Hi, the people who build gas panels for chip-making tools keep asking us for a short, straight connector. One end is the male half of a quarter-inch metal gasket face seal, the other a male 1/4-18 NPT that goes into regulators, gauges and valves. The pipe end is fitted once. The face seal gets opened a dozen times or so, with a new gasket each time, and must still hold 1e-8 std cm3/s of helium. Think 20,000 a year at a factory cost of about 9 dollars.

It has to work with what's out there. The gland seals on a 7.85 mm circle and its tube bore is 4.57 mm. Gaskets are 11.9 x 5.6 x 0.7 mm, nickel or copper. The nut is 9/16-18 UNF with a 12.75 mm thread bore; fitters go finger-tight, then 1/8 turn for nickel or 1/4 for copper. Measured back from the sealing crest, clip-on retainers need a plain 11.1 mm nose to 3.2 mm, the thread starts at 4.8, and nothing may be wider than the thread before 15.7. Overall length 42 mm at most.

It carries nitrogen, argon, helium, hydrogen and oxygen, or vacuum down to 1e-5 mbar, and gets baked at 200 C under vacuum. Cabinet air can be slightly acid. The connector itself mustn't outgas, and the passage should be Ra 0.4 µm or better. The gland is good for 350 bar; I want our part good for 500 at room temperature, within the process piping code's stress limit, so it's never what limits the line. At 100 standard litres a minute of nitrogen at 5 bar, don't lose more than 50 mbar. Fitters will put 250 N on a 150 mm spanner, and it mustn't yield. We're an ordinary precision fittings shop: milling, welding, polishing, turning, grinding and sawing, with forges, foundries, platers and heat treaters nearby.

---

## What the joint and the fitter demand

Both ends are fixed by their neighbours. My freedom lies in what joins them, the form of the sealing crest, the spanner grip, the material and the finish. Four cases size the part:

- **Pressure:** 500 bar, or 50 MPa, with wall stress under the code's 138 MPa for 316 stainless.
- **Spanner:** 250 N x 0.15 m = 37.5 N·m, all of it through the pipe thread, or on the nut, which loads the neck and bead.
- **Gasket squeeze:** the pitch is 25.4/18 = 1.411 mm, so 1/8 turn advances the nut 0.18 mm and 1/4 turn 0.35 mm.
- **Flow:** 100 standard litres a minute at 5 bar gauge, losing at most 50 mbar.

## One piece, or two halves joined

| Option | Result | Verdict |
| --- | --- | --- |
| Two hexagon-bodied halves, butt-welded | 15.7 seal end + 2 x 7.9 hexagons + 14.2 pipe end = 45.7 mm | Over 42 mm, with a weld in the gas path |
| Forged blank, then turned | Every face but the flats still needs cutting | Dies and a second supplier to save little metal |
| Round bar with two milled flats | Needs about as much bar as the hexagon, and the flats must be cut | Extra milling, and only two spanner positions a turn |
| One piece from hexagon bar | 15.7 + 7.9 + 14.2 = 37.8 mm | Chosen |

A hexagon slug weighs about 66 g (218 mm² x 37.8 mm x 0.008 g/mm³) and the finished part 39 g. A forging could save at most 27 g of bar, so the cost aim settles this for bar.

For the hexagon, 9/16 in bar measures 14.29 mm across flats, the same as the seal thread, so there is nothing left to clean up. Bar of 11/16 in works but has 21% more section than 5/8 in. I take 5/8 in, 15.875 mm across flats, and leave the drawn flats as they are. Chamfers of 15° on both faces take off the sharp corners.

## A crest that marks the gasket, not itself

The sealing crest is a round bead of 1.0 mm radius on the 7.85 mm circle, facing the gland's own. It stands 0.4 mm proud of a narrow flat. Copper takes the deeper squeeze, 0.35 mm shared between two beads, or 0.18 mm each. That leaves about 0.22 mm between flat and gasket, so all the force stays on the bead.

The bead must stay harder than the gasket through a dozen remakes. Brass leaves little margin over nickel, and its zinc is unwelcome in a vacuum bake. Strain-hardened stainless is harder than an annealed nickel or copper ring.

Behind the bead comes the 11.1 mm nose for the retainer, then a 12.2 mm pilot. The pilot leaves the nut's 12.75 mm thread bore about 0.27 mm a side, so the nut is guided before the threads meet. The thread has 5.8 mm at full diameter, about four turns. A 12.2 mm neck, 3.0 mm long, separates it from the hexagon. It is just over two pitches, lies below the thread root, and gives the threading tool room to stop and the nut's mouth room to pass.

## The pipe end takes the full twist

The taper thread has a root of 11.0 mm at the tip, growing 1 in 16. Hand-tight is 5.8 mm in, where the root is 11.36 mm. If the full pull arrived there, torsion over the 4.57 mm bore would be 16 x 37,500 x 11.36 / (π(11.36⁴ − 4.57⁴)) = 134 MPa. That is 232 MPa equivalent, and bending adds about 1 MPa.

Annealed 316 yields at about 205 MPa, so its surface would start to yield. Bar strain-hardened to 450 MPa or more leaves a factor of 1.9.

On the nut, with a usual torque factor of 0.2, the same pull gives 37.5/(0.2 x 0.01429) = 13.1 kN. That thrust runs between bead and thread, and puts 163 MPa of compression in the nose. The neck, behind the thread, takes the twist but not the thrust: at most 107 MPa of torsion, or 186 MPa equivalent. The bead takes the 13.1 kN too.

The thread runs 11.8 mm: 10.2 mm effective, then run-out. A plain shank of 2.4 mm follows. Three spanner turns past hand-tight bring the port's face to about 10 mm from the tip, leaving 4.2 mm to the hexagon, so the cones wedge before anything bottoms. A 1.2 mm chamfer at the tip goes to just under the root and gives the thread a clean start.

A taper thread leaves a spiral gap, which needs a filler. PTFE tape stands the 200 C bake; many liquid sealants don't, and they give off vapour.

## One bore, and the wall around it

The bore matches the tube at 4.57 mm and keeps one diameter, apart from the cone at the bead and a 0.4 mm chamfer at the pipe end. At the stated flow the gas moves at about 18 m/s, a velocity head of 12 mbar. With 1.7 heads for entry, friction and exit, the loss is about 20 mbar. A 3.2 mm bore would lose about four times that and miss the target. A larger one gains little behind a 4.57 mm tube.

The thinnest wall behind the bead is at the seal face, where the cone opens to 6.25 mm and the rounded edge leaves 10.1 mm outside. Taken as a free ring, its hoop stress is 50 x (10.1² + 6.25²)/(10.1² − 6.25²) = 112 MPa. At the pipe thread's tip root it is 71 MPa. At 552 bar the seal face reaches 124 MPa, so I rate the body there.

## Material and process at 20,000 a year

316 resists acid cabinet air better than 304. Remelted 316L is cleaner still, but these gases don't need it and the cost aim doesn't allow it.

| Piece or stage | Material and process | What it asks of the shape |
| --- | --- | --- |
| Body, blank | 316 stainless, cold-drawn strain-hardened 5/8 in hexagon bar, sawn | Hexagon is the largest section |
| Pipe end | Turned, held on the flats | Tip chamfer and run-out |
| Seal end and bore | Turned round and held on the flats; drilled, reamed 4.53 mm | Neck behind the thread; one bore diameter |
| Bead | Flanks cut first, then one round insert across the crest, in the same holding as the seal thread | Bead proud of its flat |
| Finish | Bead polished; bead and bore electropolished with threads masked; passivated | Through bore, for a wire cathode |

Electropolishing takes 0.02 mm a side and brings the bore to 4.57 mm. It costs about the same as honing, but also treats the bead and cone. There is no plating or grease.

## Bought parts and fitting order

We buy the bar and two protective caps. Gasket, gland, nut and tape belong to the installer. Nothing is assembled here: the body is cleaned, dried, capped and double-bagged.

On site, the pipe end is taped and wrenched into its port. The bead is then uncapped and inspected, the gasket fitted, and the nut run up by hand. One spanner holds the hexagon while another turns the nut through its angle.

## Verdicts, and where it is weak

| Target | Verdict |
| --- | --- |
| Length 42 mm at most | Met: 37.8 mm |
| Mating sizes | Met: nose 11.1 mm to 3.2, thread from 4.8, hexagon from 15.7 |
| 500 bar within 138 MPa | Met by calculation: 112 MPa at the seal face |
| Spanner pull without yield | Pipe thread, neck and nose met by calculation: 233, 186 and 163 against 450 MPa. Bead not shown: its contact stress must be worked out before release |
| 50 mbar loss | Met by calculation: about 20 mbar |
| 200 C bake | Body met: good to 538 C. Tape is good to about 230 C but creeps, so the taped joint needs a leak test after baking; a copper gasket, at about 204 C, has little to spare, so fit nickel for the bake |
| No outgassing from the connector | To be tested; bare, cleaned steel with no plating, grease or elastomer |
| Slightly acid cabinet air | To be tested; 316 is chosen for it |
| Gases carried | Nitrogen, argon and helium met: they don't attack 316. Hydrogen and oxygen not shown: check the bar's nickel content and hardness against embrittlement, ask the buyer for the oxygen pressure, then assess ignition and set the cleaning grade |
| Ra 0.4 µm passage | To be tested; I aim for 0.25 |
| Helium leak over a dozen remakes | To be tested |
| 1e-5 mbar | To be tested; I expect about 1e-6 |
| 9 dollars | Not costed; served by stock hexagon bar, plain 316, and no forging, milling or honing; bar, turning time and electropolishing still have to be priced |

Trade-offs I accept:

- The taped pipe thread, not the face seal, limits the vacuum.
- The bead stands exposed, so a knock when uncapped scraps the part.
- The squeeze has no hard stop and depends on the fitter's angle.
- The bead's cuts meet 0.47 mm either side of the crest. Nickel is coined over 0.41 mm, but copper reaches about 0.57 mm, across that line. If the helium test shows a leak there, the crest cut must be widened past 0.57 mm.
- The gland still holds the whole joint to 350 bar.

design.py (build123d, millimetres) builds the pieces and their assembly, and ends with product, the parts list, where each made piece names the folder of its shop programs. Its other words: bodies: what moves as one, the first standing still; order: each copy with the way it comes from, and how far; part_of: the larger machine; yearly: how many are made in a year; spec: the ratings, loads, sizes and flows of such a product.

FILE: design.py
"""Connector from a 1/4 in metal gasket face seal to a 1/4 NPT port, turned in one piece from hexagon bar."""
from math import cos, radians, sqrt, tan

from build123d import *


# The axis is X, with the crest of the bead at x = 0.
LENGTH = 37.8
PITCH = 25.4 / 18  # both threads, right-handed
BORE_D = 4.57  # 0.18 in: reamed 4.53, then electropolished; one size from end to end
BORE_CHAMFER = 0.4  # at the pipe end
WORKING_BAR = 552

# Seal end: face seal 1/4 male, with a 9/16-18 UNF thread (ASME B1.1)
BEAD_D = 7.85  # crest circle, which coins the gasket
BEAD_R = 1.0
BEAD_HEIGHT = 0.4
MOUTH_ANGLE = 30  # cone from the bead to the bore, from the face
NOSE_D = 11.1  # takes a gasket retainer
NOSE_END = 3.2
NOSE_ROUND = 0.5
PILOT_D = 12.2  # leads the nut onto the thread
PILOT_END = 4.8
PILOT_ROUND = 0.5
THREAD_D = 14.29
THREAD_END = 12.7
NECK_D = 12.2  # thread relief
NECK_BLEND = 0.5

# Hexagon for a 5/8 in spanner
HEX_AF = 15.875
HEX_START = 15.7
HEX_END = 23.6
HEX_FACE_D = 15.7  # the corner chamfers start on this circle
HEX_CHAMFER = 15  # degrees from the face

# Pipe end: 1/4-18 NPT (ASME B1.20.1)
PIPE_D = 13.716
PIPE_TIP_D = 13.254  # crest cone at the end face
PIPE_TAPER = 1 / 16  # on the diameter
PIPE_THREAD = 11.8  # 10.2 effective, then the run-out
PIPE_CHAMFER = 1.2  # at 45 degrees, to just under the thread's root
PIPE_BLEND = 0.4  # behind the hexagon

BEAD_HALF = sqrt(BEAD_R**2 - (BEAD_R - BEAD_HEIGHT) ** 2)
MOUTH_D = BEAD_D - 2 * BEAD_HALF
MOUTH_END = BEAD_HEIGHT + (MOUTH_D - BORE_D) / 2 * tan(radians(MOUTH_ANGLE))
PILOT_START = NOSE_END + (PILOT_D - NOSE_D) / 2  # the seal end's slopes are at 45 degrees
CREST_START = PILOT_END + (THREAD_D - PILOT_D) / 2
CREST_END = THREAD_END - (THREAD_D - NECK_D) / 2
HEX_AC = HEX_AF / cos(radians(30))
HEX_DROP = (HEX_AC - HEX_FACE_D) / 2 * tan(radians(HEX_CHAMFER))
TAPER_LENGTH = (PIPE_D - PIPE_TIP_D) / PIPE_TAPER
PIPE_LEAD_D = PIPE_TIP_D + PIPE_CHAMFER * PIPE_TAPER
PIPE_FACE_D = PIPE_LEAD_D - 2 * PIPE_CHAMFER
AXIS_Z = HEX_AF / 2


def ring(part, x, d):
    """The circular edge of diameter d at x."""
    circles = part.edges().filter_by(GeomType.CIRCLE)
    return [e for e in circles if (e.arc_center - Vector(x, 0, 0)).length < 0.01 and abs(2 * e.radius - d) < 0.01]


def make_body():
    with BuildPart() as body:
        # Hexagon, chamfered on both faces
        with BuildSketch(Plane.YZ.offset(HEX_START)):
            RegularPolygon(HEX_AC / 2, 6)
        extrude(amount=HEX_END - HEX_START)
        with BuildSketch():
            for face, drop in ((HEX_START, HEX_DROP), (HEX_END, -HEX_DROP)):
                Polygon((face, HEX_FACE_D / 2), (face + 2 * drop, HEX_AC - HEX_FACE_D / 2), (face, HEX_AC), align=None)
        revolve(axis=Axis.X, mode=Mode.SUBTRACT)

        # Seal end: bead, nose, pilot, thread and neck
        with BuildSketch():
            with BuildLine():
                bead = ThreePointArc((BEAD_HEIGHT, MOUTH_D / 2), (0, BEAD_D / 2), (BEAD_HEIGHT, BEAD_D / 2 + BEAD_HALF))
                Polyline(
                    bead @ 1, (BEAD_HEIGHT, NOSE_D / 2), (NOSE_END, NOSE_D / 2),
                    (PILOT_START, PILOT_D / 2), (PILOT_END, PILOT_D / 2),
                    (CREST_START, THREAD_D / 2), (CREST_END, THREAD_D / 2),
                    (THREAD_END, NECK_D / 2), (HEX_START, NECK_D / 2), (HEX_START, 0),
                    (MOUTH_END, 0), (MOUTH_END, BORE_D / 2), bead @ 0,
                )
            make_face()
        revolve(axis=Axis.X)
        fillet(ring(body, BEAD_HEIGHT, NOSE_D), NOSE_ROUND)
        fillet(ring(body, PILOT_START, PILOT_D), PILOT_ROUND)
        fillet(ring(body, HEX_START, NECK_D), NECK_BLEND)

        # Pipe end: shank, taper and lead chamfer
        with BuildSketch():
            Polygon(
                (HEX_END, 0), (LENGTH, 0), (LENGTH, PIPE_FACE_D / 2), (LENGTH - PIPE_CHAMFER, PIPE_LEAD_D / 2),
                (LENGTH - TAPER_LENGTH, PIPE_D / 2), (HEX_END, PIPE_D / 2), align=None,
            )
        revolve(axis=Axis.X)
        fillet(ring(body, HEX_END, PIPE_D), PIPE_BLEND)

        # Gas passage
        with Locations(Plane.YZ.offset(LENGTH)):
            CounterSinkHole(BORE_D / 2, BORE_D / 2 + BORE_CHAMFER, LENGTH, counter_sink_angle=90)
    return body.part


if __name__ == "__main__":
    body = make_body()
    assembly = Compound(children=[
        Location((0, 0, AXIS_Z)) * body,  # Body-1
    ])

product = {
    "name": "Face seal to male pipe thread connector, 1/4 in x 1/4 NPT",
    "yearly": 20000,
    "part_of": "gas line of a chip-making tool",
    "pieces": {
        "Body": {  # 316 with an electropolished passage and bead; only the purest lines take remelted 316L
            "folder": "body", "finish": "stainless steel",
            "material": "stainless steel 316",  # cold-drawn, strain-hardened bar to ASTM A479, yield 450 MPa or more
            "threads": [
                {"male": True, "d": THREAD_D, "pitch": PITCH, "from": [PILOT_END, 0, 0], "to": [THREAD_END, 0, 0]},  # nominal; class 2A is cut 0.07 under
                {"male": True, "d": PIPE_D, "pitch": PITCH, "from": [LENGTH - PIPE_THREAD, 0, 0], "to": [LENGTH, 0, 0]},  # tapers 1 in 16, listed at the pipe's diameter
            ],
        },
    },
    "bodies": {"body": ["Body-1"]},
    "order": [{"put": ["Body-1"]}],
    "spec": {
        "size": [LENGTH, HEX_AC, HEX_AF],
        "grams": 39,  # with the threads cut
        "mates": [
            ["Body-1", "face seal 1/4 male", [0, 0, AXIS_Z], [-1, 0, 0]],
            ["Body-1", "1/4 NPT", [LENGTH, 0, AXIS_Z], [1, 0, 0]],
        ],
        "wetted": ["Body-1"],
        "meets": ["N2", "Ar", "He", "H2", "O2"],
        "vacuum": ["Body-1"],
        "mbar": 1e-6,  # set by the taped pipe thread; the face seal goes lower
        "bar": WORKING_BAR,  # at room temperature; it falls to 0.76 of this at the top of range_c
        "range_c": [-20, 538],  # the body alone; gasket and thread sealant have their own limits
        "loads": [{"in": "Body-1", "bar": WORKING_BAR}],
        "flows": [{"of": "nitrogen", "bar": WORKING_BAR, "in": [2, 0, AXIS_Z], "out": [LENGTH - 2, 0, AXIS_Z], "bore": BORE_D}],
    },
}
